Hand-over note: protocol office of a state chancellery

The office gives official presents to visiting guests and will tender for a table-top singing bird box with a clock. The lid opens, a small bird comes up, sings and disappears, and the lid shuts. They want 120 a year.

**What the guest sees**
- One simple action starts one song of 12 to 18 s. It ends by itself, with the bird away and the lid shut.
- At least 40 separate notes, some of them in fast trills.
- A bird at least 20 mm from beak to tail. It turns through at least 100°, so that people on both sides see its face, and moves beak, wings and tail.
- A clock face of at least 25 x 18 mm. The clock runs whether or not the bird sings.
- Ornament on all four sides and the top, fit for gilded state rooms. It is used indoors and touched with bare hands.

**Size**
- The presentation case takes 130 x 95 mm, and 65 mm in height with the lid shut.
- The cabinet shelf leaves 100 mm while it sings.
- No more than 0.9 kg.

**Use**
- Guests fly home with it, so nothing electric. It is wound by hand.
- One winding gives four songs.
- Winding is done at the table with the box standing by itself, so that both hands are free. Whatever is needed for winding is kept inside the product.
- Guests will hold the lid back or push it while it moves. That must do no harm.
- The starting control must stand a 20 N tug.

**Life**
- 10,000 songs before the works need new pieces.
- The tender asks that any clockmaker can take the works out with hand tools and put them back without new finishing.

Processes and suppliers are open.

---

## What one song asks of the works

One turn of a cam barrel per song keeps lid, bird and sound in step. At 12 to 18 s a song the barrel makes 3.3 to 5 rpm, and four songs are four turns. Over 10,000 songs, anything geared up a thousandfold turns ten million times, so the fast end decides the wear.

The worst moment for torque is the start of the fourth song. The spring is near its weakest then, and it must pump air while it frees the lid.

## Winding a box that stands by itself

A keyhole underneath is hidden, but the box would have to be held upside down. I split the base at 15 mm and hinge the upper part at the back. The plinth becomes a compartment for the key, and the winding square swings into view.

The angle matters. About 550 g of the 700 g lies above the seam. Stopped upright, the whole centre of gravity falls about 48 mm behind the middle, beyond the rear soles, which end at 35 mm, and the box topples. At 129° the rear top edge comes down to the table 75 mm behind the middle. The centre of gravity, at about 64 mm, then lies between the two supports.

## Getting the bird out of sight

The bird is 27 mm long and stands 18 mm high. Lowered upright over the cams, it would raise the shut box by about 8 mm, to 63 or 64 mm. That just fits, but its stem would need as much length again below. The stem stands 17.1 mm from the barrel's axis, inside the teeth at 18.2 mm.

So the post tilts 90° and the bird lies on its side, where it is only 9 mm thick. A spring raises it and a cam folds it. If a guest holds the lid shut for a moment, the bird merely leans on it.

- **Lift:** a rack works a 16-tooth pinion of module 0.3. Folded, the spring gives about 1.4 N x 2.4 mm = 3.4 N mm. A bird of 8 g, 15 mm from the axis, needs 1.2 N mm.
- **Turn:** a second rack slides along the lift axis, so it works at any tilt. A stroke of 3.8 mm on 12 teeth gives 120°. The axis is upright in song, so the bird's weight does not resist.
- **Beak, wings and tail:** one push rod in the hollow post lifts 0.72 mm with the song valve and moves all of them.

## One spring, four songs

A fusee would even out the torque, but it needs a second drum beside the 34 mm one. The case is 91 mm long inside and already holds bellows and governor. Even at the 130 mm limit it gains only 12 mm. I use a toothed barrel with a bought 6.5 x 0.32 mm spring and a stopwork that allows only four turns. Torque falls from an estimated 195 to 120 N mm, and the songs slow down with it.

Gearing of 120:10 and 60:10 gives 72 crank turns a song. A 30-tooth wheel then drives a two-start worm, 15:1, so the fan runs at about 4,300 rpm. The worm's lead angle is 19.5°, well above the friction angle, so the wheel can drive it. Worm and the two train arbors are hardened C45 with ground pivots, and the worm's thrust lands on a ruby. The fan slips on a spring when the train stops, which spares the teeth.

## Air for 47 notes

A reed would need one tongue per pitch. A 5 mm whistle with a sliding piston covers all of them: one cam sets the pitch and another opens the valve for each note.

The crank moves the pump board 2 mm each way, 28 mm from its hinge. Both sides pump. The boards sweep 3.3 ml a turn, or 2.6 ml after the pleats take an estimated fifth. At 4 to 6 turns a second that is 10 to 16 ml/s. The windway passes at most 0.26 mm² x 36.5 m/s = 9.5 ml/s at 0.8 kPa, so in an 18 s song the reserve hangs on that estimated fifth. Output and leakage must be measured; if the wind falls short, the crank needs a longer throw.

Against 0.8 kPa, and an estimated 0.4 kPa in the flaps, pumping 2.6 ml takes about 3.1 mJ a turn, or on average 0.5 N mm at the crank and 36 N mm at the barrel. Freeing the lid adds up to about 40. That makes 76 of the last song's 120 N mm, before friction, fan and the other cams. Whether the 44 N mm left can carry those isn't shown; their load at the barrel has to be measured.

Chest and boards are maple; skins, flaps and hinges are thin leather. The air ducts are milled into the chest, so there are no hoses.

## A lid that fingers may push

A cam linked rigidly to the lid would bend something when a guest holds it. Springs alone move this lid. At the lid lever the opening spring gives an estimated 22 N mm against 13 from the lid's weight. A closer spring of 27 N mm overrules it, and the cam only draws the closer back.

## Starting and stopping

Pulling a knob 3 mm lifts a lever from its notch. After one turn the lever drops back and catches a pin on the crank, where the torque is only 195 / 72 = 2.7 N mm. A 20 N tug puts 11 MPa into the rod's 1.5 mm neck.

The knob's spring resists with about 1 N. At an estimated friction of 0.2, a box on bare brass would slide from 0.2 x 6.9 N = 1.4 N, which leaves little to spare. So the plinth stands on four rubber soles, punched from 1 mm sheet and 0.3 mm proud of the brass. At a friction of 0.8 they hold to 5.5 N.

## A clock of its own

Driving the hands from the song spring would stop the clock between windings. A bought 10½ ligne watch movement, 23.7 mm across, sits behind an oval opening of 29 x 20.6 mm. Its crown points down into the compartment, in front of the winding square.

## Making 120 a year

- **Case:** walls, mouldings, top and grille carry fine relief on thin sections. Press or die-casting tools would serve too few pieces, so these are investment cast in brass and gilt. Walls and mouldings are mitred and soldered.
- **Plates, levers and cams:** laser-cut from brass or spring steel. Bearing holes are reamed in jigs.
- **Arbors, hubs and barrel:** turned; teeth, where there are any, are hobbed.
- **Brackets on the plates:** the worm's and the lid shaft's are milled from brass, and the bird's bridge is cast. Each stands on two pins, one in a hole and one in a slot, so small errors in their distance do not matter.
- **Bought:** screws, nuts, dowels, mainspring, watch, crystal, ruby and the bird's glass eyes.

## Assembly and taking it apart

The case is soldered and gilt first, and the soles are then glued under the plinth. The works are built up on a 90 x 48 mm bedplate and held by four screws from below. The bird lies folded while grille and top go on.

For service, one fork pin is drawn from the lid lever. The top comes off with four side screws and the grille with two. Underside plate, pump rod, knob and start rod follow, and the works lift out. No soldered joint is opened.

## Check against the brief

- **Footprint 130 x 95 mm:** met, 117.5 x 84.6 mm over the hinge.
- **Height 65 mm shut, 100 mm singing:** met, 55.7 and 87.4 mm.
- **Mass 0.9 kg:** met on an estimate of 700 g; to be weighed.
- **120 a year:** the processes suit it.
- **Song of 12 to 18 s, four a winding:** the stopwork gives four; the times of the first song, the fastest, and of the fourth are to be tested.
- **40 notes with trills:** met, 47, with three trills.
- **Bird 20 mm, turning 100°, moving parts:** met, 27 mm and 120°; beak, wings and tail all move.
- **Ends by itself, bird away and lid shut:** met after a full winding. After a partial one it is missed: the stopwork can halt the last song midway, with the bird still up. An up-and-down work must lock the start rod while less than one turn is left; it needs room by the barrel and must stand the 20 N tug.
- **Clock face 25 x 18 mm, independent:** met, 29 x 20.6 mm, with its own spring.
- **Ornament on four sides and top:** met.
- **Indoors, bare hands:** the outside is gilt, enamelled or painted; the gilding's thickness has to be specified and its wear under fingers tested.
- **Nothing electric:** met.
- **Wound standing, key inside:** the box stands by itself and holds its key, but leaving both hands free is missed. The weight acts only about 10 mm inside the rear edge, 6.9 N x 10 mm = 69 N mm, so a push of 2.5 N on the key, 27 mm from that edge, tips the box. One hand must steady it. A fold-out foot must reach at least 45 mm behind that edge: beyond 27 mm / sin 39° = 43 mm, no push along the key tips the box. How it hinges and folds away has to be worked out. The plinth's soles hardly help here, because the push lifts them and loads the bare rear edge. Edge and foot need rubber soles too: at an estimated friction of 0.2, bare brass slides from a push of 0.2 x 6.9 N / (cos 39° - 0.2 x sin 39°) = 2.1 N, and rubber at 0.8 only from 20 N.
- **Lid held or pushed:** met for the lid's drive, but missed for the bird if the lid is held shut for more than about a second. At 45° of the turn the turn cam starts to force the bird round beneath it. Forcing the lid down on the raised bird is not protected against either. The turn cam must act through a spring that yields, and a prop that rises with the bird must keep the lid off it; the forces on both have to be worked out.
- **20 N tug:** met for a straight pull, 11 MPa. A sideways one on the pulled-out knob bends the brass neck with 20 N x 4.8 mm / 0.33 mm³ = 290 MPa, about its yield point. The rod must be of hardened steel, and then be tested.
- **10,000 songs:** to be tested.
- **Works out with hand tools:** met, but the pressed fork pin must be drawn each time, and the knob and the pump rod's two screws are locked with shellac.

Two more points stay open. The knob must be held for about a second, until the cam has carried the notch past, and let go before the song ends, or a second one follows. The office must say whether that is still one simple action. And the bird's opening in the grille has no flap, so dust can enter while the lid is up; the 10,000-song test must show whether the works need one.

The model below does not yet have the up-and-down work, the foot, the soles for foot and rear edge, the yielding turn cam, the prop or the steel start rod. The drawings can be released only when these are in, the gilding's thickness is specified, the office has answered and every open test above is passed, and when the box has been wound on a polished table and its lid held and pushed at every stage of a song.

design.py (build123d, millimetres) builds the pieces and their assembly, and ends with product, the parts list, where each made piece names the folder of its shop programs. Its other words: bodies: what moves as one, the first standing still; joins: how the copies of a body hold; joints: a tree, each at 0 in the pose drawn; stops: copies that meet at the end of a range; loops: pins that close a linkage; couples: gears, screws, belts and cables; followers: pushed along until they touch; springs: their two ends; order: each copy with the way it comes from, and how far; show: about six seconds of the product at work; pushed: stays until it is moved on; slings: cloth or cord fast to two bodies; bends: pressed aside as the other moves; yearly: how many are made in a year; spec: the ratings, loads, sizes and flows of such a product; drives: what moves each axis; tools: tool points with their payload. Part 1 of 5:

FILE: design.py
"""Singing bird box with a clock, on a hinged plinth. A going barrel works the lid, the bird, the bellows and a slide whistle."""
import copy
import functools
import math

from build123d import *
from build123d import SkipClean


# ---------------------------------------------------------------- plinth
PLINTH_W, PLINTH_D, SEAM_Z, LEDGE_Z = 117.5, 82.6, 15, 22.5
# Mouldings as (inset from the outermost edge, height); a third figure is the radius of the arc that leads there.
BASE_FACE = [(3.3, 0.3), (3.3, 1.3), (2.2, 2), (1.8, 2.6), (1.2, 6.4, 2.1), (1.2, 7), (2.3, 9.4, -3.2), (2.2, 11.1), (2.5, 11.3), (2.5, 13.6), (2.3, 13.7), (2.3, SEAM_Z)]
BASE_BACK = [(4.2, SEAM_Z), (4.2, 1), (5.8, 1), (5.8, 0.3)]  # the soles reach 0.3 below the brass
LEDGE_FACE = [(2.3, SEAM_Z + 0.1), (2.3, 15.7), (2.7, 15.9), (2.7, 18.6), (2.3, 18.8), (3.3, 20.3, 1.7), (4.4, 20.4), (4.4, 21.2)]
LEAF_SLOPE = [(4.8, 21.3), (10.4, 22.3)]
LEDGE_BACK = [(10.4, LEDGE_Z), (13, LEDGE_Z), (13, 21.2), (5.6, 19.4), (4.2, 18.3), (4.2, SEAM_Z + 0.1)]
LAUREL_AT, LAUREL_R, LAUREL_PITCH = (2.3, 4.65), 1.5, 5.4
REED_PITCH, SMALL_BEAD_PITCH, BIG_BEAD_PITCH, BIG_BEAD_AT, LEAF_PITCH = 0.6, 1.35, 2.35, (2.85, 17.25), 3
FLOOR_Z, FLOOR_T, INSIDE = 1, 0.6, 4.25
SOLE_D, SOLE_X, SOLE_Y = 10, 47, 30
HINGE_INSET, HINGE_X, KNUCKLE_R, KNUCKLE_L, HINGE_L, CAST_PLAY = 0.7, 36, 1.3, 6, 12, 0.25
PLINTH_SWING = 129  # past upright, until the box lies on its top edge and stands by itself
LUG_Y, LUG_Z, LUG_W, LUG_REACH, MOUNT_X, COVER_X, UNDER_T = 14.6, 15.25, 5, 19, 42.5, 50.5, 0.6

# ---------------------------------------------------------------- case
CASE_W, CASE_D, WALL_T, EAVE_Z = 94, 60, 1.5, 50.2
BAND_Z, PALMETTE_PITCH, RIB_OFF, RELIEF = 36.7, 10.8, 2.6, 0.45
# A palmette's lobes as (foot, waist, head, radius of the head), from the middle of its rosette.
LOBES = [((0, 2), (0, 6.4), (0, 11.3), 1.25), ((0.8, 2), (1.05, 6.2), (2.25, 9.7), 0.95), ((1.5, 1.6), (1.8, 5), (2.9, 7.5), 0.85)]
TOP_Z, FIELD_Z, CREST_Z, EAVE, BORDER_W, EGG_PITCH, LATTICE = 49.6, 50.8, 51.6, 0.4, 5.7, 2.6, 3.6
CASE_SCREW_X, CASE_SCREW_Z, SPRAY_X = 27.3, 48.8, 32
BEZEL, BEAD_RING, OVAL, BEZEL_H = (26.3, 21.2), (22.7, 17.7), (21.6, 16.6), 1.7
GRILLE_Z, GRILLE_T = 51, 1.1
EXIT = [(-16.4, 7.2), (-15.8, 9.4), (-12, 10.8), (-8.3, 10), (-5.5, 6.9), (-2, 4.4), (3, 1.9), (8, -0.6), (12.5, -2.8), (15.3, -4.6), (14.4, -7.4), (9.5, -8), (5, -9), (3.3, -11.5), (2.2, -14.6), (-2.5, -14.9), (-7.3, -13.3), (-8.9, -8.4), (-10.6, -3.9), (-12.4, 0.8), (-14, 4.6)]
LID, LID_T, LID_RISE, LID_HINGE, LID_DROP, LID_SWING = (22.25, 17.4), 0.8, 1.4, (16.7, 53.3), 0.2, 90
LID_KNUCKLE_D, LID_KNUCKLE_L, LID_HINGE_L, SHIELD_T, RIM_W, RIM_T = 2, 6.6, 16, 0.5, 0.6, 1
CLOCK_Z, WREATH, SIGHT, DIAL, DIAL_T, CRYSTAL_T = 35.7, (17.5, 13.1), (14.5, 10.3), (15.7, 11.9), 0.5, 0.6
HOUR_HAND, MINUTE_HAND, HOUR_ANGLE, MINUTE_ANGLE, TRACK_R = 6.5, 8.7, 26, 284, 7.2
WATCH_D, WATCH_T, HOLDER_EAR, HOLDER_EAR_T, HOLDER_T, STEM_Y = 23.7, 4, 18.5, 2.5, 3.9, -27.2  # a 10.5 ligne movement
START_Y, START_Z, START_D, START_PULL, KNOB_X = -19.5, 40.3, 2.4, 3, 51
KNOB_TEETH = 22  # the ribs are as fine as the smallest hob cuts them

# ---------------------------------------------------------------- frame and train: all
BED_Z, BED_T, PLATE_Z, PLATE_T = 17.5, 2, 33.5, 1.5
BED_TOP, PLATE_TOP = BED_Z + BED_T, PLATE_Z + PLATE_T
BED_W, BED_FRONT, BED_BACK, PLATE_X, PLATE_BACK = 90, -20.5, 27.5, (-14.6, 41.1), 22
PILLARS, PILLAR_D = [(-12, -18), (-4, 18.8), (39, 17), (39.2, -18.4)], 3.2
BARREL, MODULE, BARREL_TEETH, WHEEL_TEETH, LEAVES, SHIFT, BACKLASH = (9, 3), 0.3, 120, 60, 10, 0.4, 0.04
FIRST_BEARING, CRANK_BEARING, CRANK_THROW, PIVOT_D, BARREL_GEAR_Z, WHEEL_Z, WHEEL_T = -38, -10, 2, 1.2, (30, 32), 32.3, 1
DRUM_Z, DRUM_D, DRUM_BORE, SPRING_ROOM, SQUARE, CORE_D, MAINSPRING_T, MAINSPRING_COILS = 22.9, 34, 31.6, (24.2, 30.9), 2.8, 8, 0.32, 19
MAINSPRING_H, MAINSPRING_EYE, HOOK_SHANK, HOOK_NECK, HOOK_HEAD = 6.5, 2.2, 1, (1.3, 0.4), (2, 0.7)  # neck and head as (diameter, where it ends)
SONGS, STAR_OFF, STAR_R, STAR_SLOT, STAR_STUD_D, FINGER_R, FINGER_TIP, FINGER_SHOULDER, FINGER_SEAT, STOPWORK_T = 4, 7.5, 3.8, 1.8, 1.5, 4.2, 5.1, 25, (5, 4.2), 1.2
WORM_MODULE, WORM_STARTS, WORM_D, WORM_TEETH, WORM_Z, WORM_L, WORM_FACE, WORM_BACKLASH = 0.4, 2, 2.4, 30, 28.3, 5.6, 1.4, 0.16
BRACKET_X, BRACKET_LEG, BRACKET_W, FOOT_T, CUTTER_R = (27.9, 40.9), 1.5, 4.8, 2.5, 1
FAN_R, FAN_VANES, FAN_T, FAN_X, VANE_W, VANE_FROM, VANE_BEND_R, SPOKE_W = 12.3, 8, 0.3, 41.9, 3.2, 6.5, 0.6, 2
RATCHET_R, RATCHET_TEETH, RATCHET_DEPTH, RATCHET_RAKE, RATCHET_T, CLICK = 6, 16, 1, 8, 1, (0.8, 11.3)
STEADY_D, STEADY_L = 1, 3  # the steady pins of bracket, block and bridge stand half in their plate
SLOT_FLOAT, STEADY_SLOT_DEPTH = 0.2, 1.7  # a locating pin's room each way along its slot; the depth of that slot in a foot
END_PLAY, PLAY, TIGHT, UNDERSIZE = 0.05, 0.04, 0.02, 0.01  # along an arbor; on a running diameter; on a pressed one; in a hole for a pressed dowel

# ---------------------------------------------------------------- cams and levers: all
CAM_T, THIN_CAM_T, LEVER_T, HUB_D, HUB_L, BOSS_R, EAR_R, PIN_D = 1.5, 1, 0.8, 3.2, 3.9, 2.4, 0.8, 1.2
PITCH_Z, VALVE_Z, TURN_Z, STOP_Z, LID_Z, LIFT_Z = 19.7, 21.2, 35.3, 36.3, 37.8, 39.3
LOW_SEAT, STOP_SEAT, VALVE_SEAT, HIGH_SEAT = 0.5, 1.6, 2, 3  # the heights of the hubs' shoulders
CAM_SEAT_D, CAM_FLAT, CAM_SCREW_R = 5, 2, 7.5
PITCH_PIVOT, VALVE_PIVOT, TURN_PIVOT, STOP_PIVOT, CLOSER_PIVOT = (29.8, 2.2), (-11, 0), (-9.3, 1), (28, 1), (20.5, 23)
PITCH_CAM_R, VALVE_CAM_R, TURN_CAM_R, STOP_CAM_R, LID_CAM_R, LIFT_CAM_R, STOP_NOTCH = 15.4, 16.2, 13.3, 9, 13.5, 10.5, 2
BEAK_PIVOT, LID_SHAFT, LID_LEVER_Y, LID_LEVER_T, LID_CRANK, FORK_X = (-12.8, 41), (24.3, 46.5), 11.1, 1.2, 4.2, 1.5
# The cycle in degrees of the barrel from its rest; 360 take 12 to 18 s, and a winding gives four. NOW is the moment that is drawn.
NOW = 170
LID_TIMES = [(4, 1.2), (24, 0), (342, 0), (355, 1.2)]  # 1 is shut; beyond that the cam falls clear of the closer
LIFT_TIMES = [(20, 0.98), (41, 0), (309, 0), (345, 0.98)]  # 1 is folded flat
TURN_TIMES = [(45, 0), (69, 60), (74, 60), (122, -60), (130, -60), (162, 20), (178, 20), (195, 60), (205, 60), (253, -60), (270, -60), (296, 0)]  # the bird's heading
STOP_TIMES = [(0, 1), (18, 0), (355, 0), (347, 1)]  # 1 is the notch; its edge is undercut, so the lever drops home at once
# The song's phrases as (start, notes, degrees a note, the piston's place at the first note and at the last, how far it slides in each note).
SONG = [(50, 5, 6, -1, -2.5, -1.5), (83, 10, 3, -2.5, 1, -0.5), (116, 1, 15, 1, 1, 3), (134, 5, 6, 3.5, 1, -1.5),
        (174, 10, 3, 0, -3.5, -0.5), (207, 1, 12, -4, -4, 2.5), (222, 5, 6, -1, 1, -1.2), (255, 9, 3, 0.5, 3.5, -0.5), (285, 1, 14, 3, 3, -6)]
NOTE_RISE, NOTE_FALL, TRILL_RISE, VALVE_LIFT, TRILL_LIFT, NOTE_DIP, VALVE_REST = 3, 2, 1.8, 1.7, 0.9, 0.2, 1.8  # degrees, then mm at the valve's stem
SILENCE = [(301, 0), (306, 1), (44, 1), (48, 0)]  # in the silence the lever falls back, clear of the folding bird

# ---------------------------------------------------------------- bellows and whistle: all
APEX, BOARD_STEP, BOARD_FROM, BOARD_TO, BOARD_T, BOARD_Z, BOARD_H = (-16.75, 57.5), 6.7, 41, 73, 2.5, 20.3, 23.7
SKIN_T, LEATHER_T, FLAP, FLAP_AT, STUD_AT, STUD_D, RESERVOIR_SWING = 0.1, 0.5, (3.6, 4.8), 58, 70, 1.3, 2.5
STRIP_FREE, KERF_DEPTH = 1.8, 1.8  # of a board's hinge: the length that bends, and how deep each end is glued in
PLEAT_LEAN, CHEST_LAP, CORNER_LAP = 60, 1.8, 1.5
CHEST_X, CHEST_BACK, CHEST_TOP, POCKET_Y, COVER_T = (-38, -12.5), 27, 44.5, 20.5, 1
CHEST_SCREWS, SPRING_POST, WIRE_D, WIRE_Z, SPILL_Z = [(-34.7, 23.7), (-15.5, 19.7)], (-42.6, 23), 0.4, 33, 26.5
WHISTLE_Y, WHISTLE_Z, STEM_Y_Z, PORT_D, PORT_Z, INLET_Z = 24.5, 29, (23.5, 24), 1.8, 33.6, 40
WHISTLE_BORE, WHISTLE_D, WHISTLE_L, PLENUM, PLUG_L, WINDWAY, LIP, PISTON_L, AIR_COLUMN, PISTON_STROKE = 5, 6, 25, 2.3, 6, 0.2, 20, 7, 6.5, 8
ROD_Z, ROD_T, ROD_Y = 47.2, 1, -21

# ---------------------------------------------------------------- bird
POST_Y, PERCH_Z, HEADING, TURN_SWING, POST_D, COLLAR_D, COLLAR_Z = -11.5, 55, 20, 60, 2.2, 3.6, 54.3
LIFT_AXIS_Z, LIFT_SWING, LIFT_RACK_X, LIFT_TEETH, LIFT_SHIFT, LIFT_RACK_D = 47.8, 90, 7, 16, 0.1, 3
TURN_TEETH, TURN_SHIFT, TURN_FACE, TURN_ROD_D, TURN_ROD_ENDS = 12, 0.3, 1.6, 2, (-7.5, 8.5)
POST_FOOT_D, POST_SEAT_D, POST_FLAT, SPIGOT_FLAT = 1.6, 2.1, 0.85, 1.32  # flats clock the post in its pinion, and the lift pinion in the carrier
CARRIER_X, CARRIER_R, CARRIER_BACK, PUSH_ROD_Z, PUSH, GRILLE_POSTS = (-4.3, 4.2), 2.6, 4.6, 43.1, 0.72, [(-7, 13.6), (13.6, -10)]
# The body from crown to rump as (point on the back, point on the breast, half width); x toward the tail, y up from the perch.
BODY = [((-11.7, 16.65), (-12.5, 16.2), 0.45), ((-10.8, 16.7), (-13.1, 15.55), 1.25), ((-9.6, 16.2), (-13.2, 14.2), 1.85), ((-8.3, 14.8), (-12.6, 12.4), 2.25), ((-6.8, 13), (-11.5, 10), 2.7), ((-4.7, 11), (-10.1, 7), 3.3),
        ((-2.3, 9.2), (-8.1, 3.9), 3.7), ((0.3, 7.8), (-5, 1.6), 3.7), ((2.8, 6.4), (-1, 1), 3.3), ((4.9, 5.2), (3, 1.4), 2.5), ((6.7, 4.2), (6.2, 1.7), 1.7)]
FEATHER_R, FEATHER_ROWS = 0.6, {2: (55, 80, 105, 130), 3: (46, 68, 90, 112, 134), 4: (42, 62, 80, 99, 118, 138), 5: (122, 138), 6: (134,)}  # by section, in degrees from the back
BEAK_ROOT, BEAK_L, BEAK_R, EYE, EYE_D = (-12.4, 15.1), 3.2, 1.1, (-11.9, 15.55, 1.05), 0.9
WING_AT, WING_SEAT, WING_T, LEG, LEG_D = (-5, 6.3), 3, 1, ((-6.6, 3.6), (-7.3, -1.5), 1.5), 0.8
BEAK_PIN, BEAK_TOE, TAIL_PIN, TAIL_TOE, WING_PIN, TOE_R = (-11.6, 14.2), (-10.37, 13.5), (5, 3.1), (1.5, 3.75), (-1.6, 5), 0.3
POST_TOP, LIFTER_TOP, ROOM_TOP, FRAME_GAP, FRAME_T, BIRD_PIN_D, PUSH_ROD_D = 3, 4.2, 6.2, 0.9, 0.3, 0.5, 0.7

UP, DOWN, LEFT, RIGHT, FRONT, BACK = (0, 0, 1), (0, 0, -1), (-1, 0, 0), (1, 0, 0), (0, -1, 0), (0, 1, 0)
LOW = (Align.CENTER, Align.CENTER, Align.MIN)
THREAD_PITCH = {0.6: 0.15, 1.2: 0.25, 1.4: 0.3, 1.6: 0.35, 2: 0.4}


# ================================================================ plane geometry
def polar(r, angle, about=(0, 0)):
    return about[0] + r * math.cos(math.radians(angle)), about[1] + r * math.sin(math.radians(angle))


def less(p, q):
    return p[0] - q[0], p[1] - q[1]


def more(p, q):
    return p[0] + q[0], p[1] + q[1]


def bearing(p, about=(0, 0)):
    return math.degrees(math.atan2(p[1] - about[1], p[0] - about[0]))


def swung(p, about, angle):
    return polar(math.dist(p, about), bearing(p, about) + angle, about)


def swing_for(p, about, dx):
    """Degrees that a lever turns to move its point p by dx."""
    r, (x, y) = math.dist(p, about), less(p, about)
    return math.copysign(1, -y) * math.degrees(math.asin((x + dx) / r) - math.asin(x / r))


def row(length, pitch):
    """Places at that pitch, centred within the length."""
    count = int(length / pitch)
    return [(k - (count - 1) / 2) * pitch for k in range(count)]


def round_oval(axes, count):
    """Evenly spaced places on an ellipse, each with the direction of its tangent."""
    edge = Edge.make_ellipse(*axes)
    return [(tuple(edge @ (k / count))[:2], bearing(tuple(edge % (k / count)))) for k in range(count)]


def outline(points):
    """A face through the points; a third figure is the radius of the arc that leads to a point (positive: clockwise)."""
    with BuildLine() as rim:
        for a, b in zip(points, [*points[1:], points[0]]):
            RadiusArc(a[:2], b[:2], b[2]) if len(b) > 2 else Line(a[:2], b[:2])
    face = Face(rim.wire())
    return face if face.normal_at().Z > 0 else -face


def strap(*knots):
    """A lever's arm through round knots (x, y, radius), with straight flanks between them."""
    with BuildSketch(mode=Mode.PRIVATE) as arm:
        for x, y, r in knots:
            with Locations((x, y)):
                Circle(r)
        for a, b in zip(knots, knots[1:]):
            way, spread = bearing(b, a), math.degrees(math.acos((a[2] - b[2]) / math.dist(a[:2], b[:2])))
            Polygon(polar(a[2], way - spread, a), polar(b[2], way - spread, b), polar(b[2], way + spread, b), polar(a[2], way + spread, a), align=None)
    return arm.sketch


def toothed(module, teeth, shift=0.0, tip=1.0, backlash=BACKLASH, pressure=20.0):
    """An involute wheel's face, with a tooth on +x; tip is the addendum in modules."""
    pitch, slope = module * teeth / 2, math.radians(pressure)
    base, top, root = pitch * math.cos(slope), pitch + module * (tip + shift), pitch - module * (1.25 - shift)
    involute = lambda a: math.tan(a) - a
    half = lambda r: math.degrees((module * (math.pi / 2 + 2 * shift * math.tan(slope)) - backlash) / (2 * pitch) + involute(slope) - involute(math.acos(min(base / r, 1))))
    flank, edges = (root, (root + top) / 2, top), []
    for k in range(teeth):
        a, step = 360 * k / teeth, 360 / teeth
        for arc in ([(r, a - half(r)) for r in flank], [(top, a + s * half(top)) for s in (-1, 0, 1)], [(r, a + half(r)) for r in flank[::-1]], [(root, a + half(root)), (root, a + step / 2), (root, a + step - half(root))]):
            edges.append(Edge.make_three_point_arc(*[polar(*p) for p in arc]))
    return Face(Wire(edges))


def gear(module, teeth, z, shift=0.0, tip=1.0):
    """Involute teeth between two heights, with the diameters of their tips and of the circle that rolls."""
    return {"module": module, "teeth": teeth, "z": z, "shift": shift, "tip": tip, "d": module * (teeth + 2 * (tip + shift)), "rolls": module * (teeth + 2 * shift)}


def meshed(turn, teeth, other_teeth, line):
    """The turn of a wheel that meshes, along that line of centres, with one that stands at turn."""
    return line + 180 + (180 - (turn - line) * teeth) / other_teeth


def cam_face(rows, at):
    """A cam from rows of (time, radius), for a follower that stands at the bearing at."""
    points, edges = [(r, at + NOW - time) for time, r in [*rows, (rows[0][0] + 360, rows[0][1])]], []
    for (r0, a0), (r1, a1) in zip(points, points[1:]):
        ends = polar(r0, a0), polar(r1, a1)
        edges.append(Edge.make_line(*ends) if r0 != r1 and a0 - a1 < 4 else Edge.make_three_point_arc(ends[0], polar((r0 + r1) / 2, (a0 + a1) / 2), ends[1]))
    return -Face(Wire(edges))


def stepped(start, *steps, edge=0.1):
    """A turned contour as (radius, z): steps of (diameter, z where it ends), both ends chamfered."""
    points, z = [], start
    for d, end in steps:
        points, z = [*points, (d / 2, z), (d / 2, end)], end
    (r0, z0), (r1, z1) = points[0], points[-1]
    return [(r0 - edge, z0), (r0, z0 + edge), *points[1:-1], (r1, z1 - edge), (r1 - edge, z1)]


# ================================================================ features of the piece that is being built
def lathe(contour, mode=Mode.ADD):
    revolve(Plane.XZ * outline([(0, contour[0][1]), *contour, (0, contour[-1][1])]), Axis.Z, mode=mode)


def block(x, y, z, mode=Mode.ADD):
    with Locations((min(x), min(y), min(z))):
        Box(abs(x[1] - x[0]), abs(y[1] - y[0]), abs(z[1] - z[0]), align=Align.MIN, mode=mode)


def hole(at, d, depth, how="drill", way=DOWN, sink=0.0, blind=False):
    """A hole: drilled, reamed, reamed to press a dowel in, or tapped (d is then the thread's size), with a countersink of that diameter."""
    d, how = (round(d - UNDERSIZE, 2), "ream") if how == "press" else (d, how)
    return {"at": tuple(at), "d": d, "depth": depth, "how": how, "way": tuple(way), "sink": sink, "blind": blind}


def through(t, d, how, *places, sink=0.0, way=DOWN):
    """Holes through a flat piece of thickness t."""
    return [hole((x, y, t if way == DOWN else 0), d, t, how, way, sink) for x, y in places]


def pierce(holes):
    """Cuts the holes; a blind one ends in its drill's point, and a blind thread has two pitches of core hole below it."""
    tools = []
    for h in holes:
        r, deep, lead = h["d"] / 2, h["depth"], 0.3
        rim = [(h["sink"] / 2, -lead), (h["sink"] / 2, 0), (r, h["sink"] / 2 - r)] if h["sink"] else [(r, -lead)]
        foot = [(r, deep), (0, deep + 0.6 * r * h["blind"])]
        if h["blind"] and h["how"] == "tap":
            core, floor = r - THREAD_PITCH[h["d"]] / 2, deep + 2 * THREAD_PITCH[h["d"]]
            foot = [(r, deep), (core, deep), (core, floor), (0, floor + 0.6 * core)]
        drill = Solid.revolve(Plane.XZ * outline([(0, -lead), *rim, *foot]), 360, Axis.Z)
        tools.append(Plane(h["at"], z_dir=h["way"]) * drill)
    if tools:
        with SkipClean():
            add(tools, mode=Mode.SUBTRACT)


def hob(g):
    """Cuts that gear's teeth."""
    rim = Face(Wire([Edge.make_circle(g["d"] / 2 + 1)])) - toothed(g["module"], g["teeth"], g["shift"], g["tip"] + 0.08)
    extrude(Pos(0, 0, g["z"][0]) * rim.face(), g["z"][1] - g["z"][0], dir=UP, mode=Mode.SUBTRACT)


def rack(module, d, gaps):
    """Cuts those gaps across a rod along z, on its +x side; gap 0 lies just above z = 0."""
    slope, half = math.tan(math.radians(20)), (math.pi * module / 2 + BACKLASH) / 2
    gap = outline([(d / 2 - module + h, s * (half + h * slope)) for h, s in ((-1.25 * module, -1), (1.2 * module, -1), (1.2 * module, 1), (-1.25 * module, 1))])
    extrude([Plane.XZ * Pos(0, (k + 0.5) * math.pi * module) * gap for k in gaps], d, both=True, mode=Mode.SUBTRACT)


def emboss(relief):
    """Adds ornament; each of its faces stays as it is drawn."""
    with SkipClean():
        add([copy.deepcopy(shape) for shape in relief])


def bead(r, at, way=FRONT):
    return Plane(at, z_dir=way) * Solid.make_sphere(r)


@functools.cache
def leaf(length, r, tip=0.12):
    """A leaf, lobe, egg or feather along x: a round end of radius r about the origin that tapers to a small one at length. Its seam is toward -z."""
    a = math.degrees(math.acos((r - tip) / length))
    edges = [Edge.make_three_point_arc((-r, 0), polar(r, 90 + a / 2), polar(r, a)), Edge.make_line(polar(r, a), polar(tip, a, (length, 0))),
             Edge.make_three_point_arc(polar(tip, a, (length, 0)), polar(tip, a / 2, (length, 0)), (length + tip, 0)), Edge.make_line((length + tip, 0), (-r, 0))]
    return Solid.revolve(Face(Wire(edges)).rotate(Axis.X, -90), 360, Axis.X)


def flower(r, at, petals=5, turn=0.0):
    """Petals round a heart, standing on the height of at."""
    x, y, z = at
    return [bead(0.44 * r, (x, y, z - 0.01), UP), *(bead(0.35 * r, (*polar(0.63 * r, turn + 360 * k / petals, (x, y)), z - 0.03), UP) for k in range(petals))]


# ================================================================ plinth: mouldings lie along x, with their face toward -y
def mitre(length, reach=20):
    ends = outline([(-length / 2 - 2, -2), (length / 2 + 2, -2), (length / 2 - reach, reach), (reach - length / 2, reach)])
    extrude(Pos(0, 0, -1) * ends, 60, dir=UP, mode=Mode.INTERSECT)


@functools.cache
def base_moulding(length):
    with BuildPart() as strip:
        extrude(Plane.YZ * outline(BASE_FACE + BASE_BACK), length / 2, both=True)
        mitre(length)
        reeds = [Solid.make_cylinder(0.24, 2.2, Plane((x, 2.52, 11.35), x_dir=BACK, z_dir=UP)) for x in row(length - 5, REED_PITCH)]
        beads = [bead(0.62, (x, 2.33, 14.35)) for x in row(length - 4.4, SMALL_BEAD_PITCH)]
        laurel = []
        for tilt, stagger, yaw in ((-36, 1, 4), (0, 0, 0), (36, 1, -4)):
            y, z = polar(LAUREL_R, 180 - tilt - 5, LAUREL_AT)
            for x in row(length - 2.5 - stagger * LAUREL_PITCH, LAUREL_PITCH):
                laurel.append(Pos(x, y, z) * Rot(85 - tilt, 0, 0) * Rot(0, 0, yaw) * Rot(0, -7, 0) * Pos(-1.7, 0, 0.2) * leaf(LAUREL_PITCH - 1.1, 0.75))
        emboss(reeds + beads + laurel)
    return strip.part


@functools.cache
def ledge_moulding(length):
    (y0, z0), (y1, z1) = LEAF_SLOPE
    slope = Plane((0, y0, z0), x_dir=RIGHT, z_dir=(0, z0 - z1, y1 - y0))
    halves = [outline([(s * 0.12, 0.3), (s * 1.35, 2.6, -4 * s), (s * 1.35, 5.75), (s * 0.12, 5.75)]) for s in (-1, 1)]
    with BuildPart() as strip:
        extrude(Plane.YZ * outline(LEDGE_FACE + LEAF_SLOPE + LEDGE_BACK), length / 2, both=True)
        with BuildSketch(slope):
            with Locations([(x, 0) for x in row(length - 9, LEAF_PITCH)]):
                add(halves)
        extrude(amount=0.18)
        span = length - 2 * BIG_BEAD_AT[0]  # a bead sits on each mitre
        count = round(span / BIG_BEAD_PITCH)
        emboss([bead(1.1, (span * (k / count - 0.5), *BIG_BEAD_AT)) for k in range(count + 1)])
        with SkipClean():
            mitre(length)
    return strip.part


def hinge_eyes(length, d, how):
    """The bore for each pin of the plinth's hinge, through the knuckles that span that length."""
    return [hole((side * (HINGE_X + length / 2), HINGE_INSET, SEAM_Z), d, length, how, (-side, 0, 0)) for side in (-1, 1)]


BASE_EYES, LEDGE_EYES = hinge_eyes(HINGE_L, PIN_D, "press"), hinge_eyes(KNUCKLE_L, PIN_D + 0.05, "ream")


def knuckles(face, spans, mode=Mode.ADD):
    """That section, over each span about the middle of both hinges."""
    add([Solid.extrude(Plane.YZ.offset(side * HINGE_X + a) * face, (b - a, 0, 0)) for side in (-1, 1) for a, b in spans], mode=mode)


OUTER_SPANS = [(-HINGE_L / 2, -KNUCKLE_L / 2 - CAST_PLAY), (KNUCKLE_L / 2 + CAST_PLAY, HINGE_L / 2)]
HEEL = 1.25  # the ledge's heel lands on the base's pad when the box is right back


def make_front_base():
    return base_moulding(PLINTH_W)


def make_end_base():
    return base_moulding(PLINTH_D)


def make_back_base(drilled=True):
    y, z, r = HINGE_INSET, SEAM_Z, KNUCKLE_R
    with BuildPart() as strip:
        add(base_moulding(PLINTH_W))
        knuckles(outline([(y + HEEL, 11), (3, 11), (3, z), (y + HEEL, z)]), [(-HINGE_L / 2, HINGE_L / 2)])
        knuckles(outline([(0, 11), (y + HEEL, 11), (y + HEEL, z - r), (y + r + 0.1, z - r), (y + r + 0.1, z + 1), (0, z + 1)]), [(OUTER_SPANS[0][1], OUTER_SPANS[1][0])], Mode.SUBTRACT)
        knuckles(outline([(3, z), (y + r, z), (y - r, z, -r - 0.001), (y, z - r, -r), (y + HEEL, 12.5), (3, 12.5)]), OUTER_SPANS)
        pierce(BASE_EYES * drilled)
    return strip.part


def make_front_ledge():
    return ledge_moulding(PLINTH_W)


def make_back_ledge(drilled=True):
    y, z = HINGE_INSET, SEAM_Z
    root = polar(HEEL, -PLINTH_SWING, (y, z))
    toe = polar(2.4, 270 - PLINTH_SWING, root)
    with BuildPart() as strip:
        add(ledge_moulding(PLINTH_W))
        knuckles(outline([(3, z + 0.1), (3, 18.5), (y + 1, 18.5), polar(1.3, 180 - PLINTH_SWING, toe), toe, root, (y + HEEL, z + 0.1, -HEEL - 0.01)]), [(-KNUCKLE_L / 2, KNUCKLE_L / 2)])
        pierce(LEDGE_EYES * drilled)
    return strip.part


LUG_HOLES = [h for x in (-LUG_Y, LUG_Y) for h in (hole((x, PLINTH_W / 2 - MOUNT_X, LUG_Z), 1.7, BED_Z - LUG_Z, "drill", UP, 3.6), hole((x, PLINTH_W / 2 - COVER_X, LUG_Z), 1.6, BED_Z - LUG_Z, "tap", UP))]


def make_end_ledge(drilled=True):
    with BuildPart() as strip:
        add(ledge_moulding(PLINTH_D))
        for x in (-LUG_Y, LUG_Y):  # lugs for the movement and the underside plate
            block((x - LUG_W / 2, x + LUG_W / 2), (4, LUG_REACH), (LUG_Z, BED_Z))
        pierce(LUG_HOLES * drilled)
    return strip.part


def make_floor():
    with BuildPart() as floor:
        with BuildSketch():
            Rectangle(PLINTH_W - 2 * INSIDE, PLINTH_D - 2 * INSIDE)
        extrude(amount=FLOOR_T)
    return floor.part


def make_sole():
    """It fills the height from the table to the floor's underside."""
    with BuildPart() as sole:
        Cylinder(SOLE_D / 2, FLOOR_Z, align=LOW)
    return sole.part


COVER_SCREWS = [(x, y) for x in (-COVER_X, COVER_X) for y in (-LUG_Y, LUG_Y)]
MOUNT_SCREWS = [(x, y) for x in (-MOUNT_X, MOUNT_X) for y in (-LUG_Y, LUG_Y)]


def make_underside_plate():
    with BuildPart() as plate:
        with BuildSketch():
            RectangleRounded(PLINTH_W - 2 * INSIDE - 0.3, PLINTH_D - 2 * INSIDE - 0.3, 1)
        extrude(amount=UNDER_T)
        pierce(through(UNDER_T, 1.8, "cut", *COVER_SCREWS) + through(UNDER_T, 7, "cut", BARREL, (0, STEM_Y)))
    return plate.part


# ================================================================ walls: they lie along x, with their face on y = 0, toward -y
SEAT = (WREATH[0] + 0.15, WREATH[1] + 0.15)


@functools.cache
def palmette(seat_at=None):
    """A double palmette with its rosette, as one relief with its back sunk below z = 0: each lobe swells from a slim stem to a round head. The wreath's seat, if it lies at that x, leaves only the outer heads."""
    lobes = sorted({(tuple((sx * x, sy * y) for x, y in knots), r) for *knots, r in LOBES for sx in (-1, 1) for sy in (-1, 1)})
    shown = [(knots, r) for knots, r in lobes if seat_at is None or math.hypot((knots[2][0] - seat_at) / SEAT[0], (knots[2][1] + BAND_Z - CLOCK_Z) / SEAT[1]) > 1]
    with BuildPart() as motif:
        with BuildSketch(Plane.XY.offset(-0.2)):
            for (foot, waist, head), r in shown:
                add(strap((*foot, 0.25), (*waist, 0.2 + 0.2 * r), (*head, r)))
        extrude(amount=0.2 + RELIEF)
        emboss([Pos(*head, RELIEF - 0.3 * r) * Rot(0, 0, bearing(waist, head)) * Rot(0, -2.5, 0) * leaf(math.dist(head, waist), 0.95 * r, 0.25) for (foot, waist, head), r in shown])
        if seat_at is None:
            lathe([(2.45, -0.2), (2.45, RELIEF + 0.1), (2.25, RELIEF + 0.25)])
            emboss([bead(0.62, (0, 0, RELIEF + 0.24), UP), *(bead(0.9, (*polar(1.42, 45 + 90 * k), RELIEF - 0.15), UP) for k in range(4)), *(bead(0.75, (0, y, 0), UP) for y in (-3.2, 3.2))])
        else:
            with BuildSketch():
                with Locations((seat_at, CLOCK_Z - BAND_Z)):
                    Ellipse(*SEAT)
            extrude(amount=3, both=True, mode=Mode.SUBTRACT)
    return motif.solids()


def wall(length):
    """A mitred wall with its two ribs and its foot."""
    rib = outline([(0.1, -0.7), (-0.15, -0.7), (-0.15, -0.35), (-0.33, -0.2), (-0.33, 0.2), (-0.15, 0.35), (-0.15, 0.7), (0.1, 0.7)])
    block((-length / 2, length / 2), (0, WALL_T), (LEDGE_Z, EAVE_Z))
    extrude([Plane.YZ * Pos(0, z) * rib for z in (BAND_Z - RIB_OFF, BAND_Z + RIB_OFF)], length / 2 + 1, both=True)
    block((-length / 2 - 1, length / 2 + 1), (-0.25, 0.1), (LEDGE_Z, LEDGE_Z + 0.8))
    mitre(length)


def wall_relief(length, count, bare=0.0):
    """Palmettes, with three beads from each rosette to the next; within bare of the middle lies the wreath's seat."""
    places = [(k - (count - 1) / 2) * PALMETTE_PITCH for k in range(count)]
    beads = [x + PALMETTE_PITCH / 2 + step for x in [places[0] - PALMETTE_PITCH, *places] for step in (-1.7, 0, 1.7)]
    motifs = [Plane.XZ * Pos(x, BAND_Z) * relief for x in places if x or not bare for relief in palmette(-x if abs(x) < bare else None)]
    emboss([bead(0.66, (x, 0.03, BAND_Z)) for x in beads if bare + 0.7 < abs(x) < length / 2 - 0.7] + motifs)


WALL_SCREW_HOLES = [hole((x, 0, CASE_SCREW_Z), 1.3, WALL_T, "drill", BACK, 2.3) for x in (-CASE_SCREW_X, CASE_SCREW_X)]
HOLDER_Y, HOLDER_LUG = WALL_T + 2.2, (4, 2.6)
HOLDER_THREADS = [hole((x, HOLDER_Y, CLOCK_Z), 1.6, HOLDER_LUG[1], "tap") for x in (-HOLDER_EAR, HOLDER_EAR)]
START_BOSS, START_NOSE = 4.5, 1.2
START_BORE = [hole((START_Y, -START_NOSE, START_Z), START_D, START_BOSS + START_NOSE, "ream", BACK)]


def make_front_wall(drilled=True):
    with BuildPart() as panel:
        wall(CASE_W)
        with BuildSketch(Plane.XZ):
            with Locations((0, CLOCK_Z)):
                Ellipse(SEAT[0] - 0.05, SEAT[1] - 0.05)
        extrude(amount=1, mode=Mode.SUBTRACT)
        for x in (-HOLDER_EAR, HOLDER_EAR):  # the watch holder is screwed to these lugs from above
            block((x - HOLDER_LUG[0] / 2, x + HOLDER_LUG[0] / 2), (1, WALL_T + HOLDER_T), (CLOCK_Z - HOLDER_LUG[1], CLOCK_Z))
        with BuildSketch(Plane.XZ.offset(1)):
            with Locations((0, CLOCK_Z)):
                Ellipse(DIAL[0] + 0.15, DIAL[1] + 0.15)
        extrude(amount=-5, mode=Mode.SUBTRACT)
        pierce((WALL_SCREW_HOLES + HOLDER_THREADS) * drilled)
        wall_relief(CASE_W, 9, SEAT[0])
    return panel.part


def make_back_wall(drilled=True):
    with BuildPart() as panel:
        wall(CASE_W)
        pierce(WALL_SCREW_HOLES * drilled)
        wall_relief(CASE_W, 9)
    return panel.part


def make_left_wall():
    with BuildPart() as panel:
        wall(CASE_D)
        wall_relief(CASE_D, 5)
    return panel.part


def make_right_wall(drilled=True):
    with BuildPart() as panel:
        wall(CASE_D)
        with Locations(Plane.XZ * Pos(START_Y, START_Z, -START_BOSS)):
            Cylinder(2.4, START_BOSS + START_NOSE, align=LOW)
        wall_relief(CASE_D, 5)
        pierce(START_BORE * drilled)
    return panel.part


# ================================================================ top
TOP_LUGS = [(x, side) for x in (-CASE_SCREW_X, CASE_SCREW_X) for side in (-1, 1)]
TOP_INSIDE = (CASE_W / 2 - WALL_T - 0.05, CASE_D / 2 - WALL_T - 0.05)
TOP_THREADS = [hole((x, side * TOP_INSIDE[1], CASE_SCREW_Z), 1.2, 2.2, "tap", (0, -side, 0), blind=True) for x, side in TOP_LUGS]


def make_top_panel(drilled=True):
    w, d = CASE_W / 2, CASE_D / 2
    field, brow, ground, run = (w - BORDER_W, d - BORDER_W), FIELD_Z + 0.2, FIELD_Z - 0.15, BORDER_W - 1
    spots = [(i * LATTICE / 2, j * LATTICE / 2) for i in range(-23, 24) for j in range(-13, 14) if (i + j) % 2 == 0]
    with BuildSketch() as lattice:
        with Locations([p for p in spots if math.hypot(p[0] / (BEZEL[0] - 1), p[1] / (BEZEL[1] - 1)) > 1]):
            RegularPolygon(LATTICE / 2 - 0.35, 4)
        Ellipse(BEZEL[0] - 0.3, BEZEL[1] - 0.3)
        Ellipse(BEZEL[0] - 1.8, BEZEL[1] - 1.8, mode=Mode.SUBTRACT)
        Rectangle(2 * field[0] - 0.4, 2 * field[1] - 0.4, mode=Mode.INTERSECT)
    with BuildSketch() as shell:  # each egg of the border lies in a raised shell
        SlotOverall(run - 0.1, EGG_PITCH - 0.1)
        SlotOverall(run - 1.6, EGG_PITCH - 1.6, mode=Mode.SUBTRACT)
    relief = [Solid.extrude(Pos(0, 0, ground) * face, (0, 0, FIELD_Z - ground)) for face in lattice.faces()]
    egg = [Solid.extrude_taper(Pos(0, 0, -0.02) * shell.face(), (0, 0, 0.3), 47), Pos(-1, 0, -0.1) * leaf(2.1, 0.47, 0.4)]
    for turn, length, reach in ((0, CASE_W, d), (90, CASE_D, w), (180, CASE_W, d), (270, CASE_D, w)):
        slope = Rot(0, 0, turn) * Pos(0, 0.2 + run / 2 - reach, (brow + CREST_Z) / 2) * Rot(math.degrees(math.atan((CREST_Z - brow) / run)), 0, 0)
        relief += [slope * Pos(x, 0) * Rot(0, 0, 90) * shape for x in row(length - 2 * run, EGG_PITCH) for shape in egg]
    relief += [bead(1, (x * (w - 2.7), y * (d - 2.7), brow + 0.05), UP) for x in (-1, 1) for y in (-1, 1)]
    with BuildPart() as top:
        block((-w - EAVE, w + EAVE), (-d - EAVE, d + EAVE), (EAVE_Z, brow))
        chamfer(top.edges().group_by(Axis.Z)[-1], 0.2)
        loft([Pos(0, 0, z) * Face.make_rect(2 * (w - inset), 2 * (d - inset)) for z, inset in ((brow, 0.2), (CREST_Z, 0.2 + run))], ruled=True)
        block(*[(0.2 - reach, reach - 0.2) for reach in TOP_INSIDE], (TOP_Z, EAVE_Z))
        block((-field[0], field[0]), (-field[1], field[1]), (ground, CREST_Z + 1), Mode.SUBTRACT)
        with BuildSketch(Plane.XY.offset(TOP_Z)):  # hollow under the border, for an even wall
            Rectangle(2 * TOP_INSIDE[0] - 2.4, 2 * TOP_INSIDE[1] - 2.4)
            Rectangle(2 * field[0] + 1.8, 2 * field[1] + 1.8, mode=Mode.SUBTRACT)
        extrude(amount=EAVE_Z - TOP_Z, mode=Mode.SUBTRACT)
        for x, side in TOP_LUGS:  # filed to fit between the walls
            block((x - 2, x + 2), (side * TOP_INSIDE[1], side * (TOP_INSIDE[1] - 3.6)), (CASE_SCREW_Z - 1.3, EAVE_Z))
        with BuildSketch(Plane.XY.offset(TOP_Z)):
            Ellipse(BEZEL[0] - 1.8, BEZEL[1] - 1.8)
        extrude(amount=3, mode=Mode.SUBTRACT)
        pierce(TOP_THREADS * drilled)
        emboss(relief)
    return top.part


def make_floral_mount():
    """A spray for the right of the oval: a rose between two scrolls, with a tuft that points outward."""
    ground, stem = 1, [(4.4, 1.6, 0.7), (4, 4.6, 0.65), (2.2, 7, 0.65), (0.2, 8.8, 0.8), (-1.6, 11.6, 0.55), (-3, 14, 1.2)]
    leaves = [((1.4, 9.9), 62, 3.6), ((-1.3, 8.4), 175, 3.4), ((5.7, 1.7), 40, 3.2), ((0.6, 4.9), 80, 3.2)]
    with BuildPart() as spray:
        with BuildSketch():
            add(strap((0, 0, 2.5), (4, 0, 1.5), (7.2, 0, 0.6)))
            for s in (-1, 1):
                add(strap((4, 0, 1), *[(x, s * y, r) for x, y, r in stem]))
                add(strap((0, 0, 1), (-0.6, s * 3.2, 1.45)))
                for (x, y), way, length in leaves:
                    add(strap((*polar(-0.25 * length, s * way, (x, s * y)), 0.85), (*polar(0.4 * length, s * way, (x, s * y)), 0.55)))
        extrude(amount=ground)
        relief = flower(2.4, (0, 0, ground), 6) + [Pos(4, 0, ground - 0.2) * leaf(3, 1.1, 0.3)]
        for s in (-1, 1):
            relief += flower(1.35, (-0.6, s * 3.4, ground)) + [bead(1.05, (stem[-1][0], s * stem[-1][1], ground - 0.2), UP)]
            relief += [Pos(x, s * y, ground - 0.25) * Rot(0, 0, s * way) * Pos(-0.25 * length, 0) * leaf(0.65 * length, 0.78, 0.4) for (x, y), way, length in leaves[:3]]
            relief += [Pos(b[0], s * b[1], ground - 0.12) * Rot(0, 0, s * bearing(a, b)) * leaf(2.1, 0.55, 0.25) for a, b in (stem[:2], stem[1:3], stem[3:5])]
        emboss(relief)
        with SkipClean():
            block((-20, 20), (-20, 20), (-2, 0), Mode.SUBTRACT)
    return spray.part


LID_EYES = [hole((side * LID_HINGE_L / 2, LID_HINGE[0], LID_HINGE[1] - FIELD_Z), 0.8, (LID_HINGE_L - LID_KNUCKLE_L) / 2, "press", (-side, 0, 0)) for side in (-1, 1)]


def make_lid_bezel(drilled=True):
    y, z, r = LID_HINGE[0], LID_HINGE[1] - FIELD_Z, LID_KNUCKLE_D / 2
    with BuildPart() as bezel:
        loft([Pos(0, 0, h) * Face(Wire([Edge.make_ellipse(BEZEL[0] - inset, BEZEL[1] - inset)])) for h, inset in ((0, 0), (0.9, 0), (BEZEL_H - 0.2, 2.6), (BEZEL_H, 2.7))], ruled=True)
        with BuildSketch():
            Ellipse(*OVAL)
        extrude(amount=BEZEL_H, mode=Mode.SUBTRACT)
        add([bead(0.55, (*at, BEZEL_H - 0.02), UP) for at, _ in round_oval(BEAD_RING, 104) if at[1] < 0 or abs(at[0]) > LID_HINGE_L / 2 + 1.2])
        block((-LID_HINGE_L / 2, LID_HINGE_L / 2), (0, BEZEL[1]), (1.05, 3), Mode.SUBTRACT)
        cheek = outline([(y - r, 0), (y + r, 0), (y + r, z), (y - r, z, -r - 0.001)])
        add([Solid.extrude(Plane.YZ.offset(side * LID_HINGE_L / 2) * cheek, (-side * ((LID_HINGE_L - LID_KNUCKLE_L) / 2 - 0.15), 0, 0)) for side in (-1, 1)])
        spur = outline([(y + r + 0.05, 0.5), (y + r + 2.6, 0.5), (y + r + 1, z + 2.4), (y + r + 0.05, z + 2.4)])  # the open lid leans on it
        extrude(Plane.YZ * spur, LID_KNUCKLE_L / 2, both=True)
        with BuildSketch():
            Ellipse(*OVAL)
        extrude(amount=BEZEL_H - 0.2, mode=Mode.SUBTRACT)
        with BuildSketch():  # a spigot that centres it in the top panel
            Ellipse(BEZEL[0] - 1.88, BEZEL[1] - 1.88)
            Ellipse(OVAL[0] + 0.5, OVAL[1] + 0.5, mode=Mode.SUBTRACT)
        extrude(amount=-0.6)
        pierce(LID_EYES * drilled)
    return bezel.part


GRILLE_HOLES = through(GRILLE_T, 1.3, "drill", *GRILLE_POSTS, sink=2.3)
LEVER_NOTCH = ((-3.2, 3.2), (LID_LEVER_Y - 1.1, 18))


def make_grille(drilled=True):
    way_out = Face(Wire([Edge.make_spline([Vector(*p) for p in EXIT], periodic=True)]))
    rim = [tuple(way_out.outer_wire() @ (k / 120))[:2] for k in range(120)]

    def free(p, r):
        """Whether a motif of radius r has room there."""
        beside_notch = p[1] + r < LEVER_NOTCH[1][0] or abs(p[0]) - r > (8.2 if p[1] + r > 14.5 else LEVER_NOTCH[0][1] + 0.2)
        return math.hypot(p[0] / (OVAL[0] - 1.1 - r), p[1] / (OVAL[1] - 1.1 - r)) < 1 and beside_notch and not way_out.is_inside(p) and min(math.dist(p, q) for q in rim) > r + 0.1 and min(math.dist(p, q) for q in GRILLE_POSTS) > r + 1.2

    spots = [(i, j, (3.7 * (i + j % 2 / 2), 3.2 * j)) for i in range(-6, 6) for j in range(-5, 6)]
    blooms = [(i, j, p) for i, j, p in spots if free(p, 1.5)]
    fill = [p for p in [(0.6 * i, 0.6 * j) for i in range(-35, 36) for j in range(-26, 27)] if all(math.dist(p, b[2]) > 2.25 for b in blooms) and free(p, 0.62)]
    buds = functools.reduce(lambda kept, p: kept + [p] * all(math.dist(p, q) > 1.4 for q in kept), fill, [])
    vents = [v for v in [(p[0], p[1] + 2.13) for _, _, p in blooms] if free(v, 1.3) and all(math.dist(v, q) > 1.2 for q in buds)]
    with BuildPart() as grille:
        with BuildSketch():
            Ellipse(OVAL[0] - 0.3, OVAL[1] - 0.3)
            add(way_out, mode=Mode.SUBTRACT)
            with Locations(tuple(sum(span) / 2 for span in LEVER_NOTCH)):
                RectangleRounded(*(b - a for a, b in LEVER_NOTCH), 0.6, mode=Mode.SUBTRACT)
        extrude(amount=GRILLE_T)
        emboss([petal for i, j, p in blooms for petal in flower(1.5, (*p, GRILLE_T), 5, 7 + 23 * i + 41 * j)] + [bead(0.6, (*p, GRILLE_T - 0.05), UP) for p in buds])
        pierce(through(GRILLE_T, 1, "cast", *vents) + GRILLE_HOLES * drilled)
    return grille.part


# ================================================================ lid: drawn shut, about its middle, with the underside of its rim on z = 0
LID_EDGE = LID_HINGE[0] - LID_KNUCKLE_D / 2 - 0.1


def lid_dome(rise, beyond=1.0):
    """All that lies under the lid's crown, raised by rise, out to beyond times the oval."""
    r = (LID[0] ** 2 + LID_RISE ** 2) / (2 * LID_RISE)
    edge = LID[0] * beyond
    cap = Solid.revolve(Plane.XZ * outline([(0, -3), (edge, -3), (edge, rise + LID_RISE - r + math.sqrt(r * r - edge * edge)), (0, rise + LID_RISE, -r)]), 360, Axis.Z)
    return cap.transform_geometry(Matrix([[1, 0, 0, 0], [0, LID[1] / LID[0], 0, 0], [0, 0, 1, 0]]))


def lid_face(inset=RIM_W + 0.02):
    with BuildSketch(mode=Mode.PRIVATE) as oval:
        Ellipse(LID[0] - inset, LID[1] - inset)
        with Locations((0, LID_EDGE + 5)):
            Rectangle(2 * LID[0], 10, mode=Mode.SUBTRACT)
    return oval.face()


def make_lid_rim():
    """It frames the enamel and takes the blow when the lid shuts; it is open at the hinge."""
    with BuildPart() as rim:
        with BuildSketch():
            add(lid_face(0))
            Ellipse(LID[0] - RIM_W, LID[1] - RIM_W, mode=Mode.SUBTRACT)
            Rectangle(LID_HINGE_L + 2, LID[1], align=(Align.CENTER, Align.MIN), mode=Mode.SUBTRACT)
        extrude(amount=RIM_T)
    return rim.part


def make_lid():
    with BuildPart() as lid:
        extrude(Pos(0, 0, -1) * lid_face(), 5)
        add(lid_dome(LID_T, 1.1), mode=Mode.INTERSECT)
        add(lid_dome(0, 1.2), mode=Mode.SUBTRACT)
    return lid.part


SHIELD_TILT, SHIELD_LIFT = 7.2, 0.12
SHIELD_AT = Pos(0, LID_EDGE, SHIELD_LIFT) * Rot(-SHIELD_TILT, 0, 0) * Pos(0, 0, -SHIELD_T)


def make_lid_shield():
    with BuildPart() as shield:
        extrude(outline([(-5.8, 0), (-5.2, -2.6), (-3.2, -3.7, -2.2), (3.2, -3.7, -6.5), (5.2, -2.6, -2.2), (5.8, 0)]), SHIELD_T)
    return shield.part


LID_KNUCKLE = stepped(-LID_KNUCKLE_L / 2, (LID_KNUCKLE_D, LID_KNUCKLE_L / 2))
LID_KNUCKLE_BORE = [hole((0, 0, LID_KNUCKLE_L / 2), 0.9, LID_KNUCKLE_L)]


def make_lid_knuckle():
    with BuildPart() as tube:
        lathe(LID_KNUCKLE)
        pierce(LID_KNUCKLE_BORE)
    return tube.part


LID_ARM_T, LID_ARM_X = 1.5, -2.7
LID_PIN_AT = polar(LID_CRANK, 225)
LID_ARM_HOLES = through(LID_ARM_T, 0.8, "press", LID_PIN_AT)


def make_lid_arm():
    """About the hinge, x toward the back: it lies against the knuckle and the shield."""
    tilt, r = math.radians(SHIELD_TILT), LID_KNUCKLE_D / 2 + 0.02
    under = lambda y: (y, SHIELD_LIFT - LID_DROP - SHIELD_T / math.cos(tilt) - (y + LID_HINGE[0] - LID_EDGE) * math.tan(tilt) - 0.02)
    with BuildPart() as arm:
        with BuildSketch():
            add(outline([under(-3.6), polar(1, 175, LID_PIN_AT), polar(1, 335, LID_PIN_AT), (-1.05, -1.2), (0, -1.2), polar(r, 270), (*polar(r, 232), r), under(-1)]))
            with Locations(LID_PIN_AT):
                Circle(1.1)
        extrude(amount=LID_ARM_T)
        pierce(LID_ARM_HOLES)
    return arm.part


# ================================================================ clock: z points out of the front wall, from its face
CRYSTAL_Z = 1.2

def make_clock_wreath():
    middle, top = tuple((a + b) / 2 + 0.15 for a, b in zip(WREATH, SIGHT)), 1.95
    with BuildPart() as wreath:
        loft([Pos(0, 0, z) * Face(Wire([Edge.make_ellipse(WREATH[0] - inset, WREATH[1] - inset)])) for z, inset in ((0, 0), (top - 0.5, 0), (top, 0.1))], ruled=True)
        with BuildSketch():
            Ellipse(*SIGHT)
        extrude(amount=top, mode=Mode.SUBTRACT)
        with BuildSketch(Plane.XY.offset(CRYSTAL_Z)):
            Ellipse(SIGHT[0] + 0.4, SIGHT[1] + 0.4)
        extrude(amount=top, mode=Mode.SUBTRACT)
        emboss([Pos(*at, top - 0.08) * Rot(0, 0, way) * Pos(0, 0.56 * (-1) ** k) * Rot(0, 0, 180 * (at[0] < 0) + (5 if at[0] > 0 else -5)) * Pos(-1.2, 0) * leaf(2.9, 0.58, 0.15) for k, (at, way) in enumerate(round_oval(middle, 46))])
    return wreath.part


def make_crystal():
    with BuildPart() as glass:
        with BuildSketch():
            Ellipse(SIGHT[0] + 0.25, SIGHT[1] + 0.25)
        extrude(amount=CRYSTAL_T)
    return glass.part


TICKS = [(polar(TRACK_R - 0.35 - 0.2 * (k % 5 == 0), 6 * k), polar(TRACK_R + 0.35 + 0.2 * (k % 5 == 0), 6 * k)) for k in range(60)]
CHAPTER_R = 9.9


def make_dial():
    with BuildPart() as dial:
        with BuildSketch():
            Ellipse(*DIAL)
            Circle(1.1, mode=Mode.SUBTRACT)
        extrude(amount=DIAL_T)
        with BuildSketch(Plane.XY.offset(DIAL_T)):
            Circle(CHAPTER_R + 0.075)
            Circle(CHAPTER_R - 0.075, mode=Mode.SUBTRACT)
            with Locations([Pos(*polar(TRACK_R, bearing(b))) * Rot(0, 0, bearing(b)) for a, b in TICKS[::5]]):
                Rectangle(math.dist(*TICKS[0]), 0.15)
            with Locations([Pos(*polar(TRACK_R, bearing(b))) * Rot(0, 0, bearing(b)) for k, (a, b) in enumerate(TICKS) if k % 5]):
                Rectangle(math.dist(*TICKS[1]), 0.15)
        extrude(amount=-0.3, mode=Mode.SUBTRACT)
    return dial.part


HAND_T, HOUR_PIPE, MINUTE_PIPE = 0.3, 1.5, 0.8
HOUR_EYE, MINUTE_EYE = through(HAND_T, HOUR_PIPE, "ream", (0, 0)), through(HAND_T, MINUTE_PIPE, "ream", (0, 0))


def hand(length, spade, eye):
    """A spade hand that points along +y."""
    neck = 0.62 * length
    flank = [(0.3, 0), (0.2, neck - 1.1), (spade, neck), (0.18, neck + 1.2), (0.1, length)]
    with BuildPart() as pointer:
        with BuildSketch():
            Polygon(*flank, *[(-x, y) for x, y in flank[::-1]], align=None)
            Circle(eye[0]["d"] / 2 + 0.45)
        extrude(amount=HAND_T)
        pierce(eye)
    return pointer.part


def make_hour_hand():
    return hand(HOUR_HAND, 0.75, HOUR_EYE)


def make_minute_hand():
    return hand(MINUTE_HAND, 0.6, MINUTE_EYE)


WATCH_BACK, STEM_DEPTH, CROWN_Z = -DIAL_T - WATCH_T, -STEM_Y - CASE_D / 2, 11.3


def make_watch():
    with BuildPart() as watch:
        lathe(stepped(WATCH_BACK, (WATCH_D, -DIAL_T), edge=0.2))
        pierce([hole((0, 0, -DIAL_T), 3.1, 1), hole((0, 0, -DIAL_T), 1.15, 3), hole((0, -WATCH_D / 2, STEM_DEPTH), 1.05, 4, way=BACK)])
    return watch.part


def make_hour_wheel():
    with BuildPart() as wheel:
        lathe([(1.5, -DIAL_T - 0.95), (1.5, -DIAL_T - 0.05), (HOUR_PIPE / 2 + 0.01, -DIAL_T - 0.05), (HOUR_PIPE / 2 + 0.01, 0.45)])
        pierce([hole((0, 0, 0.45), MINUTE_PIPE + 0.07, 2)])
    return wheel.part


def make_cannon_pinion():
    with BuildPart() as pinion:
        lathe([(0.55, -DIAL_T - 2.95), (0.55, -DIAL_T - 1), (MINUTE_PIPE / 2 + 0.01, -DIAL_T - 1), (MINUTE_PIPE / 2 + 0.01, 0.95)])
    return pinion.part


def make_crown():
    """The watch's stem and crown, upright."""
    with BuildPart() as crown:
        extrude(toothed(0.2, 28), 2.4)
        lathe([(1.2, 2.4), (1.2, 3.4), (0.5, 3.4), (0.5, CLOCK_Z - WATCH_D / 2 + 3.95 - CROWN_Z)])
    return crown.part


WATCH_SEAT = -WATCH_BACK - WALL_T + 0.8 * LEATHER_T
HOLDER_HOLES = [hole((x, -HOLDER_EAR_T, HOLDER_Y - WALL_T), 1.7, HOLDER_EAR_T, way=BACK) for x in (-HOLDER_EAR, HOLDER_EAR)]


def make_watch_holder():
    """A cup that presses the watch and its dial against the wreath."""
    with BuildPart() as holder:
        with BuildSketch():
            Circle(WATCH_D / 2 + 1.2)
            Rectangle(2 * HOLDER_EAR + HOLDER_LUG[0], HOLDER_EAR_T, align=(Align.CENTER, Align.MAX))
        extrude(amount=HOLDER_T)
        pierce([hole((0, 0, 0), WATCH_D + 0.15, WATCH_SEAT, "mill", UP), hole((0, 0, HOLDER_T), WATCH_D - 3, HOLDER_T, "mill"), *HOLDER_HOLES])
        block((-1.1, 1.1), (WATCH_D / 2 - 1, WATCH_D), (0, 2.2), Mode.SUBTRACT)  # the stem's way
    return holder.part


def make_watch_pad():
    """Squeezed by a fifth behind the watch.."""
    with BuildPart() as pad:
        with BuildSketch():
            Circle(WATCH_D / 2)
            Circle(WATCH_D / 2 - 1.5, mode=Mode.SUBTRACT)
        extrude(amount=LEATHER_T)
    return pad.part


KNOB_RIBS, KNOB_NECK = gear(MODULE, KNOB_TEETH, (0.3, 4.1)), CASE_W / 2 + START_NOSE - KNOB_X
KNOB_RIM = KNOB_RIBS["d"] / 2
KNOB = [(1.7, KNOB_NECK), (1.7, 0), (KNOB_RIM - 0.5, 0.9), (KNOB_RIM, 1.4), (KNOB_RIM, 2.6), (KNOB_RIM - 0.4, 3.2), (2.2, 3.8), (0.8, 4.1)]
KNOB_THREAD = [hole((0, 0, KNOB_NECK), 2, 4.5, "tap", UP, blind=True)]


def make_start_knob():
    with BuildPart() as knob:
        lathe(KNOB)
        hob(KNOB_RIBS)
        pierce(KNOB_THREAD)
    return knob.part


KEY_PIPE, KEY_BOW_T = stepped(0, (5.4, 11), edge=0.3), 2.5


def make_key_pipe():
    with BuildPart() as pipe:
        lathe(KEY_PIPE)
        with BuildSketch():
            Rectangle(SQUARE + 0.1, SQUARE + 0.1)
        extrude(amount=KEY_PIPE[-1][1], mode=Mode.SUBTRACT)
    return pipe.part


def make_key_bow():
    with BuildPart() as bow:
        with BuildSketch():
            add(strap((-7, 7, 4.5), (0, 3.2, 3.2), (7, 7, 4.5)))
            with Locations((0, -1.5)):
                Rectangle(SQUARE, 6)
        extrude(amount=KEY_BOW_T)
    return bow.part


# ================================================================ bought fasteners: slotted screws point to -z
CHEESE_HEADS, SUNK_HEADS = {1.4: (2.6, 0.9), 1.6: (3, 1.1), 2: (3.8, 1.4)}, {1.2: (2.25, 0.18), 1.6: (3, 0.15)}  # across, and the height of the round part


def slotted(contour, d):
    with BuildPart() as screw:
        lathe(contour)
        top, r = contour[-1][1], max(r for r, z in contour)
        block((-r - 1, r + 1), (-d / 8, d / 8), (top - d / 4, top + 1), Mode.SUBTRACT)
    return screw.part
